We join optical fibres in cabinets and closures, and need a shallow splice tray with a cover to protect the joints and store the spare fibre.
Field technicians fill the trays on site and stack them on a stud in our housing.

1. Each tray takes 12 single-fibre splices or 6 ribbon splices in heat-shrink sleeves. Single sleeves are 2.4 to 3 mm across and 60 mm long; ribbon sleeves are 4 to 5 mm across and 40 mm long. Ribbons measure 3.1 × 0.3 mm, single fibres 0.25 mm.
2. It stores a metre of spare fibre on each side of every splice. No fibre may bend tighter than 30 mm radius, and the coils must stay in place with the cover off.
3. The housing takes closed trays of 297 × 99 × 10 mm, each size within 0.5 mm. Its stud is M6 or 1/4 in. It stands 141 mm from the tray's closed end and 11.5 mm right of the centre line, looking from the closed end toward the cable end. The nut clamps the stack with up to 1 kN.
4. Up to two buffer tubes of 2 to 3 mm enter at each corner, and ribbons enter at the cable end. A 10 N pull must not reach a splice. What is needed to hold them comes in the pack.
5. The cover goes on and off by hand, without tools, at under 40 N, and stays on whichever way up the tray is held.
6. The kit weighs no more than 200 g, because full stacks hang from the stud.
7. It works in damp air from −20 to +70 °C. Nothing inside may nick a fibre.
8. We need 20,000 a year at a factory cost of 4 euros or less.
9. The maker is a sheet-metal press shop. Tooling must stay under 60,000 euros in all, and hand work under two minutes a kit.

---

**Ten millimetres of height**

The height decides the material. A 5 mm ribbon sleeve, something to hold it, a floor and a cover all have to fit in 10 mm. A moulded tray with 1.5 mm walls leaves 7 mm inside and needs two large moulds from outside the press shop. Sheet of 0.8 mm leaves 8.4 mm and suits the maker's trade. The sheet in base and cover comes to about 55 cm³, which is 430 g in steel and 147 g in aluminium. With a 200 g limit it has to be aluminium. I take 5052-H32, which bends well and stands damp, and powder coat it black so that no bare edge meets a fibre.

**Getting fibre across the tray**

The fibre coils in an oval against the long walls, the end wall and a small hook at the cable end. Inside, the oval is 280 mm long and 93 mm wide, so one turn is 2 × 187 + π × 93 = 666 mm. A metre is one and a half turns.

The splices lie across the middle, and one group of fibres crosses the floor in an S to reach them from the other side. With slots square across the tray, a 60 mm sleeve ends 30 mm from the centre line. That leaves 16 mm to the wall for a 90° turn, so the radius is 16 mm, which fails. Slanted by 25°, the sleeve ends 27.2 mm out, 19.2 mm from the wall, and the fibre turns only 65°: 19.2 / (1 − cos 65°) = 33 mm. A coil 1 mm thick against the wall brings this down to about 31 mm, and the holders sit 1 mm off centre, which leaves just under 30 mm and fails too. I therefore slant the slots by 28°: (46.4 − 2 − 30 × cos 28°) / (1 − cos 62°) = 34 mm. A sleeve can then lie 2 mm along its slot from the holder's middle before the bend is down to 30 mm.

The stud comes up near mid-length, so I use two holders of six slots, one on each side of it. They are the same piece, the second turned end for end. The steeper slant swings the second holder's nearest sleeve 1.2 mm towards the boss, so that holder stands 1.5 mm farther off than 25° would need. A 60 mm single sleeve in the nearest slot passes the boss with 2.1 mm to spare.

**One slot for two kinds of sleeve**

Separate holders for single and ribbon splices would mean two kits to stock. One plain slot cannot grip everything from 2.4 to 5 mm. I therefore put two seats in each slot, one above the other. At the bottom is a dovetail, 2.5 mm wide at the foot and 2 mm at the neck, which grips single sleeves. Above it is a 3.7 mm round pocket with a 2.8 mm mouth for ribbon sleeves. The slots are 4.8 mm apart, so ribbon sleeves use every second one and the ribs between have room to spread. That gives 12 singles or 6 ribbons.

The holder is white EPDM of 55 Shore A. The inner ribs are hollow beside the dovetail, so that their flanks give when a neighbouring slot is already full. I estimate 13 to 32 N to press in the last 3 mm sleeve, still to be tested. The section is constant, so the holder is extruded and cut aslant, with no mould. It sits on 0.25 mm acrylic foam tape, cut 0.3 mm inside its outline so that no adhesive catches a fibre.

**A cover that slides**

Screws need a tool, and a lid pressed on from above needs catches that take height. I lean the base's walls out by 10° and the cover's flanges in by the same angle, so that they form a dovetail and the cover slides on lengthwise. The base is 96.3 mm at its widest and the flanges are 95.0 mm apart inside at their edges, an undercut of 0.63 mm a side. The gap is 0.4 mm a side bare and 0.28 mm with two 60 µm coats. With the bare cover pushed hard to one side, 0.2 mm of undercut still holds on the other.

Dimples in the walls do the rest. One pair, 0.55 mm high, springs the coated flanges by 0.27 mm and clicks into a hole in each. The other pair, 0.35 mm high, takes up the play at the far end. I estimate about 25 N to release the cover, and 18 to 34 N over the likely range of friction. The dimple punches get shims so that try-out can correct this. The lips of the end wall and hook slope down 5°, so that the cover's edge rides over them. The crimp tabs next to the walls stand 8° askew and lead the flanges in.

The long walls carry 10.5 mm lips that keep the coils down while the cover is off. They are cut back to 4 mm over 70 mm at mid-length so that a finger can tuck fibre in.

**Holding what comes in**

Each corner has two crimp tabs, stepped so that two tubes pass side by side. Pliers close a tab to 1.9 mm, which bites even on a 2 mm tube. Ribbons are too delicate for that. They go in a slit rubber sleeve under a cable tie, on two tongues with twelve 3.3 mm holes for a 2.5 mm strap. Six ribbon splices have twelve ribbon ends. Four fit in a sleeve, so the pack has three sleeves, and four ties.

Under a flat tongue the strap would stand out by 1 mm and make the tray 11 mm high there. Each tongue therefore has a bed, pressed up by 1.2 mm round its holes. A fourth hole in each row would bring the bed under the crimp tabs, so there are three. Above the bed 8.0 mm is left, and sleeve and strap take 5.5 + 1 = 6.5 mm. The tie's head would make it 9.1 mm on top of the sleeve, so it goes beside it, where it stands 5 mm high.

**The stud and the stack**

Without support the nut would press the cover into the tray. An aluminium boss, 10.5 mm across and 8.4 mm high, stands level with the lips and carries the load. The smallest bearing ring is where the foot of one boss sits on the cover below, from 7.5 to 9.0 mm across, or 19.4 mm². At 1 kN that is 51 MPa, against a yield of about 190 MPa. The 6.7 mm bore is 6.6 mm when coated and passes both studs.

**Making it**

The base has 24 bends. On a press brake that is 480,000 strokes a year, so base and cover each get a progressive die. The blanks hang between carriers by their flat ends. Inside radii are 1.2 mm, and 0.8 mm at the tabs. The beds for the ties stretch the sheet by about 6% across, half of what it typically gives, and their holes are pierced afterwards. Both pieces are brushed free of burr before coating. The boss is cold headed from wire, since turning would make chips of the bore. Its thin spigot is flared into a countersink under the floor, flush so that trays stack flat. The slit sleeve is extruded. Ties and the paper tape round them are bought.

Order of work: stamp and brush; flare the boss into the bare base; coat base and cover; bond the tape to the holders and press them on in a jig; band the ties; pack.

**Check against the brief**

1. Splices: 12 single or 6 ribbon, by layout. The largest ribbon sleeve clears the cover by only about 0.3 mm; to be tested with real sleeves.
2. Storage: met, 0.67 m a turn. Whether the lips hold the coils with the cover off is to be tested. Bend radius: about 34 mm with single sleeves centred on their holders, but below 30 mm once a sleeve lies more than about 2 mm off, and nothing in the model prevents that. So it is not yet met: the tray needs a mark or stop for the sleeves' ends; still to be tested.
3. Size: met for the closed tray, 297 × 99 × 10 mm bare, with the coats adding about 0.1 mm to length and width and 0.24 mm to height. The 0.26 mm left in height has to cover the tolerances of sheet, bends and coats, which are to be set before release. Ties don't add to it: their straps are 1 mm thick and run in beds 1.2 mm deep. Stud position: met, 297 / 2 − 7.5 = 141 mm from the closed end and 11.5 mm right of the centre line. Bore: met, 6.6 mm coated over studs of 6 and 6.35 mm. Clamp load: met, 51 MPa.
4. Pull of 10 N: to be tested. Ties and sleeves come in the pack, but the pliers for the tabs do not, so that need is missed in part. A key of sheet steel must join the pack to close them, within the 30 g that the mass limit leaves; it adds to cost and tooling. A slot that only levers the tab's tip over won't do: once the key's heel is on the floor, more force lifts the tab again. The key has to press on the tab from above and on the floor from below, as pliers do, and go past 1.9 mm by as much as the tab springs back. Its shape and that springback are to be worked out, then tried on sample tabs. A crimp tab closes for good, so a tube is not meant to be changed.
5. Cover: no tools, met. Force and hold: to be tested. The click is no hard stop, and a drop can undo it until the stud locks the cover.
6. Mass: met, about 157 g bare and 170 g with the coats.
7. Climate: materials chosen for it; the tape bond is to be tested. Edges are brushed and coated; whether any still nicks a fibre is to be tested. A lone 2.4 mm sleeve lifts out at an estimated 0.9 N, the price of gripping 3 mm sleeves in the same slot. Whether it stays seated while fibre is coiled is open; if it doesn't, the dovetail's neck must be narrower.
8. Cost: not costed. One holder used twice, extruded rubber, a headed boss and bought ties serve it.
9. Tooling: not costed; there are no moulds. Hand time: to be tested.

**Not yet in the model that follows**

- Key for the tabs: its shape and trial hold up the release, since tabs that it cannot close would have to change.
- Mark or stop that keeps single sleeves within 2 mm of their holder's middle.

design.py (build123d, millimetres) builds the pieces and their assembly, and ends with product, the parts list, where each made piece names the folder of its shop programs. Its other words: bodies: what moves as one, the first standing still; joins: how the copies of a body hold; joints: a tree, each at 0 in the pose drawn; after: joints that move first; holds_by: the pair that keeps a setting, or hand, or load; loose: taken away before the rest moves; lifted: off the floor for this move; flexible: thin and springy; order: each copy with the way it comes from, and how far; show: about six seconds of the product at work; set: formed after fitting; comes_out: pulls right out; beside: lies by the product; in_place: wound, tied or threaded where it sits; yearly: how many are made in a year; spec: the ratings, loads, sizes and flows of such a product; turn: leaves its place by turning; tools: tool points with their payload.

FILE: design.py
"""Fibre splice tray with cover, for 12 single or 6 ribbon splices."""
from math import cos, radians, sin, tan

from build123d import *


# Sheet of base and cover
T = 0.8
BEND_R = 1.2  # inside
CORNER_R, NOTCH_R = 1.5, 0.6
LEAN = 10  # of the base's walls and the cover's flanges: the dovetail that the cover slides on
SLIDE_GAP = 0.4  # a side between wall and flange; 0.28 when both are coated

# Base: the walled end is toward +x, the tongues toward -x
LENGTH, HEIGHT = 297, 9.2
WALL_L, LIP_W = 267, 10.5
CUTBACK_L, CUTBACK_LIP, CUTBACK_R = 70, 4, 5
END_W, END_LIP, END_RELIEF = 50, 10, 6
END_DROOP = 5  # the lips of end wall and hook slope down, so that the cover's edge rides up them
HOOK_W, HOOK_IN, NOTCH_DEEP = 8, 15, 19
RELIEF_W, RELIEF_DEEP = 1.5, 1.2
TAB_W, TAB_STEP_X, TAB_STEP_Y = 5, 8, 5
TAB_R, TAB = 0.8, [(45, 0.8), (90, 5.5)]  # crimp tabs, open; pliers close them to 1.9, on buffer tubes of 2 to 3
TAB_IN, TAB_SKEW = 0.4, 8  # the tabs next to the walls stand askew, and lead the cover's flanges in by 0.7
TIE_HOLE_D, TIE_PITCH, TIE_HOLES = 3.3, 7, 3  # for ties 2.5 wide
TIE_ROWS = [(6, 12), (12, 15.5)]  # from the end; first hole from the centre line
TIE_BED_H, TIE_BED_SLOPE, TIE_BED_RIM, TIE_BED_R = 1.2, 1.6, 0.7, 2  # pressed up round the holes, so that the straps stay above the tray's underside

# Two pairs of dimples in the walls hold the cover
DIMPLE_D, DIMPLE_R = 1.5, 0.8
CLICK_H = 0.55  # coated, this pair springs the flanges by 0.27 and clicks into their holes; the cover unclicks with about 25 N
GRIP_X, GRIP_H = 120, 0.35  # this pair takes up the play at the cover's plain end
STAGGER = 0.25  # the dimples of a pair ride up one after the other

# Boss
BOSS_X, BOSS_Y = 7.5, 11.5
BOSS_D, BOSS_H = 10.5, HEIGHT - T  # level with the lips: in a stack it carries the nut's load
BOSS_EDGE, SHOULDER_EDGE = 0.6, 0.2
BOSS_BORE = 6.7  # coated 6.6, the ISO 273 clearance for the housing's M6 stud; a 1/4 in stud passes too
SPIGOT_D, SPIGOT_HOLE, FLARE = 8.3, 8.4, 0.3  # swells into the bare hole as it is flared into the countersink

# Cover: shut, it reaches from the hook to the end wall, with its holed end toward the tongues
COVER_L, COVER_W, COVER_H = LENGTH - HOOK_IN, 99, 9
CLICK_D, CLICK_IN, CLICK_DOWN = 2.5, 3.5, 3  # a hole in each flange, for a dimple of the base; it hangs by them for coating
STUD_HOLE = 7.5  # over the boss, for the same stud

# Splice holder: each slot has a dovetail for a single heat-shrink sleeve, under a round pocket for a ribbon sleeve
HOLDER_W, HOLDER_H, HOLDER_SLANT = 19, 7.25, 28
HOLDER_X, HOLDER_Y = (-11.5, 37), 1
SLOTS, SLOT_PITCH = 6, 4.8
SIDE_GROOVED, SIDE_PLAIN = 1.6, 1  # beyond the middle of the outer ribs
SLOT_FLOOR, FOOT_W, FOOT_R, NECK_W, NECK_Z = 0.7, 2.5, 0.8, 2, 2.7  # the flanks grip sleeves of 2.4 to 3
POCKET_D, POCKET_Z, MOUTH_W = 3.7, 4.6, 2.8  # for ribbon sleeves of 4 to 5, in every second slot
HOLLOW_W, HOLLOW_H, HOLLOW_Z = 1.2, 2.2, 2.1  # in the inner ribs, from the foot to above the neck, so that the flanks give to a sleeve
LEAD_IN, RIB_R = 0.5, 0.3
PAD_T, PAD_INSET, PAD_R = 0.25, 0.3, 1  # double-sided foam tape

SLEEVE_D, SLEEVE_BORE, SLEEVE_L, SLEEVE_SLIT = 5.5, 3.6, 19, 0.8  # with the slit shut, the bore just takes four ribbons of 3.1 x 0.3

# Cable ties 2.5 x 100, open, and the tape round them
TIE_L, TIE_W, TIE_T = 100, 2.5, 1
TIE_HEAD, TIE_EYE = (5, 4.7, 3.6), (1.5, 2.9)
TIE_TIP, TIE_TIP_W, TIE_TIP_RISE = 20, 1.5, 1.5
TIE_NECK = 44  # from the middle of the band to the head
TIE_FAN = [(0, 5.5), (6, 1), (-6, 0), (0, 0)]  # from the lowest up: angle, shift
BAND_L, BAND_W, BAND_T = 20, 4.8, 0.2

COVER_AT, COVER_TURN = (-15.5, -41), -35.5
BUNDLE_AT, BUNDLE_TURN = (44, -82), -15
SLEEVES_AT = [(112, -131, -90), (123, -114, 60), (133.5, -127, 150)]  # x, y, way of the slit

# Flanges: (angle, straight after it) for each bend, from the floor outward
BEND_OUT = BEND_R + T
RISE = HEIGHT - 2 * BEND_OUT
SKIRT_LEG = (COVER_H - BEND_OUT * (1 + sin(radians(LEAN)))) / cos(radians(LEAN))
WALL = [(90 - LEAN, RISE / cos(radians(LEAN))), (90 + LEAN, LIP_W - BEND_OUT)]
END = [(90, RISE), (90 + END_DROOP, END_LIP - BEND_OUT)]
SKIRT = [(90 + LEAN, SKIRT_LEG)]

# Where their bends begin
SIDES = (1, -1)
SKIRT_Y = COVER_W / 2 - BEND_OUT
WIDTH = COVER_W - 2 * (SLIDE_GAP + T * (1 + sin(radians(LEAN)))) / cos(radians(LEAN))
WALL_Y = WIDTH / 2 - BEND_OUT - RISE * tan(radians(LEAN))
END_X = LENGTH / 2 - BEND_OUT
HOOK_X = HOOK_IN - END_X
TAB_X, TAB_Y = (LENGTH - TAB_W) / 2, WALL_Y - TAB_IN
TABS = [(TAB_X, TAB_Y - TAB_STEP_Y, 0), (TAB_X - TAB_STEP_X, TAB_Y, TAB_SKEW)]  # x, y, skew, from the end inward

# The dimples lie level with the holes of the shut cover
COVER_X = (LENGTH - COVER_L) / 2
CLICK_X = COVER_X - COVER_L / 2 + CLICK_IN
DIMPLES = [(x + side * STAGGER, side, h) for x, h in ((CLICK_X, CLICK_H), (GRIP_X, GRIP_H)) for side in SIDES]
DIMPLE_UP = (SKIRT_Y - WALL_Y) * sin(radians(LEAN)) + (RISE + T) * cos(radians(LEAN)) - SKIRT_LEG + CLICK_DOWN  # along the wall

TIE_HOLES_AT = [(x - LENGTH / 2, side * (y + i * TIE_PITCH)) for x, y in TIE_ROWS for i in range(TIE_HOLES) for side in SIDES]
TIE_SPAN_X = TIE_ROWS[1][0] - TIE_ROWS[0][0]
TIE_SPAN_Y = TIE_ROWS[1][1] - TIE_ROWS[0][1] + (TIE_HOLES - 1) * TIE_PITCH
TIE_BEDS_AT = [(TIE_ROWS[0][0] + TIE_SPAN_X / 2 - LENGTH / 2, side * (TIE_ROWS[0][1] + TIE_SPAN_Y / 2)) for side in SIDES]
HOLDER_L = SLOTS * SLOT_PITCH + SIDE_GROOVED + SIDE_PLAIN  # across the slots
ON_FLOOR = (Align.CENTER, Align.MIN)


def flange(width, bends, corner=CORNER_R, radius=BEND_R):
    """Sheet that starts at the origin along +x and bends up."""
    with BuildPart() as sheet:
        with BuildSketch(Plane.XZ):
            with BuildLine():
                at, way = Vector(0, T / 2), Vector(1, 0)
                for angle, straight in bends:
                    arc = JernArc(at, way, radius + T / 2, angle)
                    way = arc % 1
                    at = Line(arc @ 1, arc @ 1 + way * straight) @ 1
            trace(line_width=T)
        extrude(amount=width / 2, both=True)
        tip = sheet.faces().sort_by_distance((at.X, 0, at.Y))[0]
        fillet(tip.edges().sort_by(SortBy.LENGTH)[:2], corner)
    return sheet.part


def stepped_corner(reach=0):
    """(x, y, radius) round one corner of the floor, from its end to the wall, with so much of each tab laid flat."""
    points = []
    for (x, y, skew), next_x in zip(TABS, (TABS[1][0] + TAB_W / 2, WALL_L / 2)):
        slope, out = TAB_W / 2 * tan(radians(skew)), Vector(0, reach).rotate(Axis.Z, -skew)
        roots = [(x + TAB_W / 2, y - slope, 0), (x - TAB_W / 2, y + slope, 0)]
        tips = [(u + out.X, v + out.Y, CORNER_R) for u, v, _ in roots if reach]
        points += [roots[0], *tips, roots[1], (x - TAB_W / 2, y - RELIEF_DEEP, NOTCH_R), (next_x, y - RELIEF_DEEP, NOTCH_R)]
    return points


def on_flange(x, y, lean, along):
    """On the outside of a flange whose bend begins at y, with z outward."""
    side = 1 if y > 0 else -1
    return Location((x, y, BEND_OUT), (-side * lean, 0, 0)) * Location((0, side * BEND_OUT, along), (-side * 90, 0, 0))


def dimple(height):
    with BuildPart() as bump:
        Cone(DIMPLE_D / 2 + height, DIMPLE_D / 2, height, align=(Align.CENTER, *ON_FLOOR))
        fillet(bump.edges().sort_by(Axis.Z)[-1], DIMPLE_R)
    return bump.part


def tie_bed():
    with BuildPart() as bed:
        for z, out in ((0, TIE_BED_SLOPE), (TIE_BED_H, 0)):
            edge = TIE_HOLE_D / 2 + TIE_BED_RIM + out
            with BuildSketch(Plane.XY.offset(z)):
                RectangleRounded(TIE_SPAN_X + 2 * edge, TIE_SPAN_Y + 2 * edge, TIE_BED_R + out)
        loft(ruled=True)
    return bed.part


def make_base():
    wall, end_wall, hook = flange(WALL_L, WALL), flange(END_W, END), flange(HOOK_W, END)
    tabs = [Location((x, y), 90 - skew) * flange(TAB_W / cos(radians(skew)), TAB, radius=TAB_R) for x, y, skew in TABS]
    for plane in (Plane.XZ, Plane.YZ):
        tabs += [tab.mirror(plane) for tab in tabs]
    dimples = [(on_flange(x, side * WALL_Y, LEAN, DIMPLE_UP), dimple(h)) for x, side, h in DIMPLES]
    bed = tie_bed()
    with BuildPart() as base:
        # floor, with stepped corners and a relief beside each flange
        with BuildSketch() as floor:
            with BuildLine():
                quarter = [(0, 0, 0), (LENGTH / 2, 0, 0), *stepped_corner(), (WALL_L / 2, WALL_Y, 0), (0, WALL_Y, 0)]
                FilletPolyline([p[:2] for p in quarter], radius=[p[2] for p in quarter], close=True)
            make_face()
            mirror(about=Plane.XZ)
            mirror(about=Plane.YZ)
            for end, bend_x, width, deep in ((LENGTH / 2, END_X, END_W, END_RELIEF), (-LENGTH / 2, HOOK_X, HOOK_W, NOTCH_DEEP)):
                with Locations((end, 0)):
                    Rectangle(2 * abs(end - bend_x), width, mode=Mode.SUBTRACT)
                    with GridLocations(0, width + RELIEF_W, 1, 2):
                        RectangleRounded(2 * deep, RELIEF_W, NOTCH_R, mode=Mode.SUBTRACT)
            fillet([v for v in floor.vertices() if abs(v.X) > END_X and abs(v.Y) < END_W / 2 + 2 * RELIEF_W], CORNER_R)
        extrude(amount=T)
        # beds for the ties, pressed up out of the tongues, and their holes
        for x, y in TIE_BEDS_AT:
            add(Pos(x, y, T) * bed)
            add(Pos(x, y, 0) * bed, mode=Mode.SUBTRACT)
        with Locations(TIE_HOLES_AT):
            Cylinder(TIE_HOLE_D / 2, HEIGHT, mode=Mode.SUBTRACT)
        # walls with their lips, crimp tabs, end wall and hook
        with Locations([Location((0, side * WALL_Y), side * 90) for side in SIDES]):
            add(wall)
        add(tabs)
        add(Location((END_X, 0)) * end_wall)
        add(Location((HOOK_X, 0), 180) * hook)
        # dimples, pressed out of the walls
        for place, bump in dimples:
            add(place * bump)
            add(place * Pos(0, 0, -T) * bump, mode=Mode.SUBTRACT)
        # the lips are cut back beside the holders
        with Locations((BOSS_X, 0, HEIGHT)):
            Box(CUTBACK_L, WIDTH - 2 * CUTBACK_LIP, 3 * T, mode=Mode.SUBTRACT)
        inner, outer = base.edges(Select.LAST).filter_by(Axis.Z).group_by(lambda e: round(abs(e.center().Y)))
        fillet(inner, CUTBACK_R)
        fillet(outer, NOTCH_R)
        # seat of the boss, countersunk from below
        with Locations(Location((BOSS_X, BOSS_Y), (180, 0, 0))):
            CounterSinkHole(SPIGOT_HOLE / 2, SPIGOT_HOLE / 2 + FLARE, counter_sink_angle=90)
    return base.part


def make_cover():
    """Flanges up, as it leaves the die."""
    skirt = flange(COVER_L, SKIRT, NOTCH_R)
    with BuildPart() as cover:
        with BuildSketch():
            Rectangle(COVER_L, 2 * SKIRT_Y)
            with Locations((COVER_X - BOSS_X, BOSS_Y)):
                Circle(STUD_HOLE / 2, mode=Mode.SUBTRACT)
        extrude(amount=T)
        for side in SIDES:
            add(Location((0, side * SKIRT_Y), side * 90) * skirt)
            with Locations(on_flange(COVER_L / 2 - CLICK_IN, side * SKIRT_Y, -LEAN, SKIRT_LEG - CLICK_DOWN)):
                Hole(CLICK_D / 2, 2 * T)
    return cover.part


def make_boss(flared=True):
    """The shoulder is at z = 0. Before flaring, the spigot is a plain tube of the same volume."""
    bore, spigot, hole = BOSS_BORE / 2, SPIGOT_D / 2, SPIGOT_HOLE / 2
    plain = (T * (hole**2 - bore**2) + FLARE**2 * (hole - bore)) / (spigot**2 - bore**2)
    foot = [(spigot, 0), (spigot, -plain), (bore, -plain)]
    if flared:
        foot = [(hole, 0), (hole, FLARE - T), (hole + FLARE, -T), (bore + FLARE, -T), (bore, FLARE - T)]
    with BuildPart() as boss:
        with BuildSketch(Plane.XZ) as section:
            Polygon((bore, BOSS_H), (BOSS_D / 2, BOSS_H), (BOSS_D / 2, 0), *foot, align=None)
            for z, radius in ((BOSS_H, BOSS_EDGE), (0, SHOULDER_EDGE)):
                fillet(section.vertices().sort_by_distance((BOSS_D / 2, z))[0], radius)
        revolve(axis=Axis.Z)
    return boss.part


def holder_section():
    """Six slots, and the start of a seventh on one side."""
    with BuildSketch() as slot:
        Polygon((-FOOT_W / 2, SLOT_FLOOR), (FOOT_W / 2, SLOT_FLOOR), (NECK_W / 2, NECK_Z), (-NECK_W / 2, NECK_Z), align=None)
        fillet(slot.vertices().group_by(Axis.Y)[0], FOOT_R)
        for z, width in ((NECK_Z, NECK_W), (POCKET_Z, MOUTH_W)):
            with Locations((0, z)):
                Rectangle(width, HOLDER_H, align=ON_FLOOR)
        with Locations((0, POCKET_Z)):
            Circle(POCKET_D / 2)
    ribs = [SIDE_GROOVED - HOLDER_L / 2 + i * SLOT_PITCH for i in range(SLOTS + 1)]
    with BuildSketch() as section:
        Rectangle(HOLDER_L, HOLDER_H, align=ON_FLOOR)
        with Locations([(x - SLOT_PITCH / 2, 0) for x in ribs]):
            add(slot.sketch, mode=Mode.SUBTRACT)
        chamfer(section.vertices().group_by(Axis.Y)[-1], LEAD_IN)
        fillet([v for v in section.vertices() if v.Y > SLOT_FLOOR + 2 * FOOT_R], RIB_R)
        with Locations([(x, HOLLOW_Z) for x in ribs[1:-1]]):
            SlotOverall(HOLLOW_H, HOLLOW_W, rotation=90, mode=Mode.SUBTRACT)
    return section.sketch


def make_holder():
    """A length of the profile, cut aslant, so that the slots follow the fibre's crossing."""
    with BuildPart() as holder:
        with BuildSketch(Plane.XZ.rotated((0, 0, HOLDER_SLANT))):
            add(holder_section())
        extrude(amount=HOLDER_L, both=True)
        Box(2 * HOLDER_L, HOLDER_W, 2 * HOLDER_H, mode=Mode.INTERSECT)
    return holder.part


def pad_corners():
    """The holder's underside, less the inset."""
    x, y = (HOLDER_L / 2 - PAD_INSET) / cos(radians(HOLDER_SLANT)), HOLDER_W / 2 - PAD_INSET
    shift = y * tan(radians(HOLDER_SLANT))
    return [(shift - x, -y), (shift + x, -y), (x - shift, y), (-x - shift, y)]


def make_pad():
    with BuildPart() as pad:
        with BuildSketch() as plan:
            Polygon(*pad_corners(), align=None)
            fillet(plan.vertices(), PAD_R)
        extrude(amount=PAD_T)
    return pad.part


def sleeve_section():
    with BuildSketch() as section:
        Circle(SLEEVE_D / 2)
        Circle(SLEEVE_BORE / 2, mode=Mode.SUBTRACT)
        Rectangle(SLEEVE_D, SLEEVE_SLIT, align=(Align.MIN, Align.CENTER), mode=Mode.SUBTRACT)
    return section.sketch


def make_sleeve():
    with BuildPart() as sleeve:
        extrude(sleeve_section(), amount=SLEEVE_L)
    return sleeve.part


def make_tie():
    tip = TIE_NECK - TIE_L
    with BuildPart() as tie:
        # head and strap without pawl and teeth
        with BuildSketch(), Locations((TIE_NECK + TIE_HEAD[0] / 2, 0)):
            RectangleRounded(*TIE_HEAD[:2], TIE_T)
            Rectangle(*TIE_EYE, mode=Mode.SUBTRACT)
        extrude(amount=TIE_HEAD[2])
        for x, z, width in ((TIE_NECK, 0, TIE_W), (tip + TIE_TIP, 0, TIE_W), (tip, TIE_TIP_RISE, TIE_TIP_W)):
            with BuildSketch(Plane.YZ.offset(x)), Locations((0, z)):
                Rectangle(width, TIE_T, align=ON_FLOOR)
        loft(ruled=True)
    return tie.part


def make_band():
    stack = len(TIE_FAN) * TIE_T
    with BuildPart() as band:
        with BuildSketch(Plane.YZ), Locations((0, stack / 2)):
            RectangleRounded(BAND_W + 2 * BAND_T, stack + 2 * BAND_T, TIE_T + BAND_T)
            RectangleRounded(BAND_W, stack, TIE_T, mode=Mode.SUBTRACT)
        extrude(amount=BAND_L / 2, both=True)
    return band.part


if __name__ == "__main__":
    holder, pad, sleeve, tie = make_holder(), make_pad(), make_sleeve(), make_tie()
    floor_z = COVER_H + T
    seats = [Location((x, HOLDER_Y, floor_z), turn) for x, turn in zip(HOLDER_X, (0, 180))]
    bundle = Location((*BUNDLE_AT, T + BAND_T), BUNDLE_TURN)
    assembly = Compound(children=[
        Location((*COVER_AT, 0), COVER_TURN) * make_cover(),  # Cover-1
        Location((0, 0, COVER_H)) * make_base(),  # Base-1
        Location((BOSS_X, BOSS_Y, floor_z)) * make_boss(),  # Boss-1
        *[seat * pad for seat in seats],  # Adhesive pad
        *[seat * Pos(0, 0, PAD_T) * holder for seat in seats],  # Splice holder
        *[bundle * Rot(0, 0, turn) * Pos(shift, 0, i * TIE_T) * tie for i, (turn, shift) in enumerate(TIE_FAN)],  # Cable tie
        bundle * make_band(),  # Band-1
        *[Location((x, y, 0), turn) * sleeve for x, y, turn in SLEEVES_AT],  # Slit sleeve
    ])

TIES_LIFT, DRAW = 25, 300
ACROSS = Vector(1, 0).rotate(Axis.Z, COVER_TURN / 2)  # square to the line that the cover turns about
FOLD = -COVER_AT[1] / ACROSS.Y * ACROSS  # turning over brings it in line with the base
FOLD_AT = Vector(*COVER_AT, (COVER_H + HEIGHT + T) / 2) + FOLD / 2
HOME = COVER_AT[0] + FOLD.X - COVER_X

UP = [0, 0, 1]
TIES = [f"Cable tie-{i + 1}" for i in range(len(TIE_FAN))]
SLEEVES = [f"Slit sleeve-{i + 1}" for i in range(len(SLEEVES_AT))]
PADS, HOLDERS = ["Adhesive pad-1", "Adhesive pad-2"], ["Splice holder-1", "Splice holder-2"]

product = {
    "name": "Fibre splice tray with cover",
    "yearly": 20000,
    "pieces": {
        # Base and cover are brushed free of burr and powder coated
        "Base": {"folder": "base", "material": "aluminium 5052-H32", "finish": "black paint"},
        "Cover": {"folder": "cover", "material": "aluminium 5052-H32", "finish": "black paint", "flexible": True},  # its flanges spring over the dimples
        "Boss": {"folder": "boss", "material": "aluminium 5052-H32", "finish": "black paint", "set": True},  # flared in the bare base, and coated with it
        "Splice holder": {"folder": "holder", "material": "rubber EPDM", "finish": "#f6f4ec plastic"},  # white rubber of 55 Shore A
        "Adhesive pad": {"folder": "pad", "material": "foam", "finish": "white plastic"},  # acrylic foam tape for rubber seals
        "Slit sleeve": {"folder": "sleeve", "material": "rubber EPDM", "finish": "black rubber"},
        "Cable tie": {"bought": "cable tie 2.5 x 100, nylon, 80 N", "material": "pa66", "finish": "natural white nylon", "grams": 0.3, "flexible": True},
        "Band": {"bought": "paper masking tape, 20 wide", "material": "paper", "finish": "#f0d890 paper", "grams": 0.1, "flexible": True},
    },
    "bodies": {"tray": ["Base-1", "Boss-1", *PADS, *HOLDERS], "cover": ["Cover-1"], "ties": [*TIES, "Band-1"]},
    "joins": [
        ["Boss-1", "Base-1", "stake"],
        *[[pad, other, "glue"] for pad, holder in zip(PADS, HOLDERS) for other in ("Base-1", holder)],  # the tape's heat-bonding face goes on the rubber, its sticky one on the floor
        *[[tie, "Band-1", "tie"] for tie in TIES],  # tape, wound round and stuck to itself
    ],
    # The crimp tabs close for good under pliers, and the ribs yield to a splice; neither has a joint
    "joints": [
        {"name": "ties", "type": "slide", "on": "tray", "moves": "ties", "at": [*BUNDLE_AT, T], "axis": UP, "range": [0, TIES_LIFT], "loose": True},
        # It slides on and off the walls' dovetail at either end; at HOME the dimples click into its holes
        {"name": "cover", "type": "turn-slide", "on": "tray", "moves": "cover", "at": list(FOLD_AT), "axis": [-1, 0, 0],
         "about": [ACROSS.Y, -ACROSS.X, 0], "range": {"slide": [HOME - LENGTH, DRAW], "turn": [0, 180]},
         "after": {"ties": TIES_LIFT, "cover.slide": DRAW, "cover.turn": 180}, "comes_out": True, "lifted": True, "holds_by": ["Cover-1", "Base-1"]},
    ],
    "order": [
        {"put": ["Cover-1"]},
        {"group": "tray", "steps": [
            {"put": ["Base-1"]},
            {"put": ["Boss-1"], "from": UP, "travel": 15},
            {"put": PADS, "from": UP, "travel": 15},
            {"put": HOLDERS, "from": UP, "travel": 15}]},
        {"put": ["@tray"], "from": UP, "travel": 20},
        {"group": "ties", "steps": [
            {"put": TIES[:1]},
            *[{"put": [tie], "from": UP, "travel": 10} for tie in TIES[1:]],
            {"put": ["Band-1"], "in_place": "wound"}]},
        {"put": ["@ties"], "from": UP, "travel": 20},
        {"put": SLEEVES, "from": UP, "travel": 25},
    ],
    "show": [
        {"move": {"ties": TIES_LIFT}, "seconds": 0.7},
        {"move": {"cover.slide": DRAW}, "seconds": 1.3},
        {"move": {"ties": 0, "cover.turn": 180}, "seconds": 1.5},
        {"move": {"cover.slide": HOME}, "seconds": 2.5},
    ],
    "beside": SLEEVES,

    "spec": {"grams": 157, "watts": 0, "mates": [["Boss-1", "clearance bore for a stud of M6 or 1/4 in"]],
             "swap": {"pull": UP, "grip": "Base-1", "tools": False}},
}
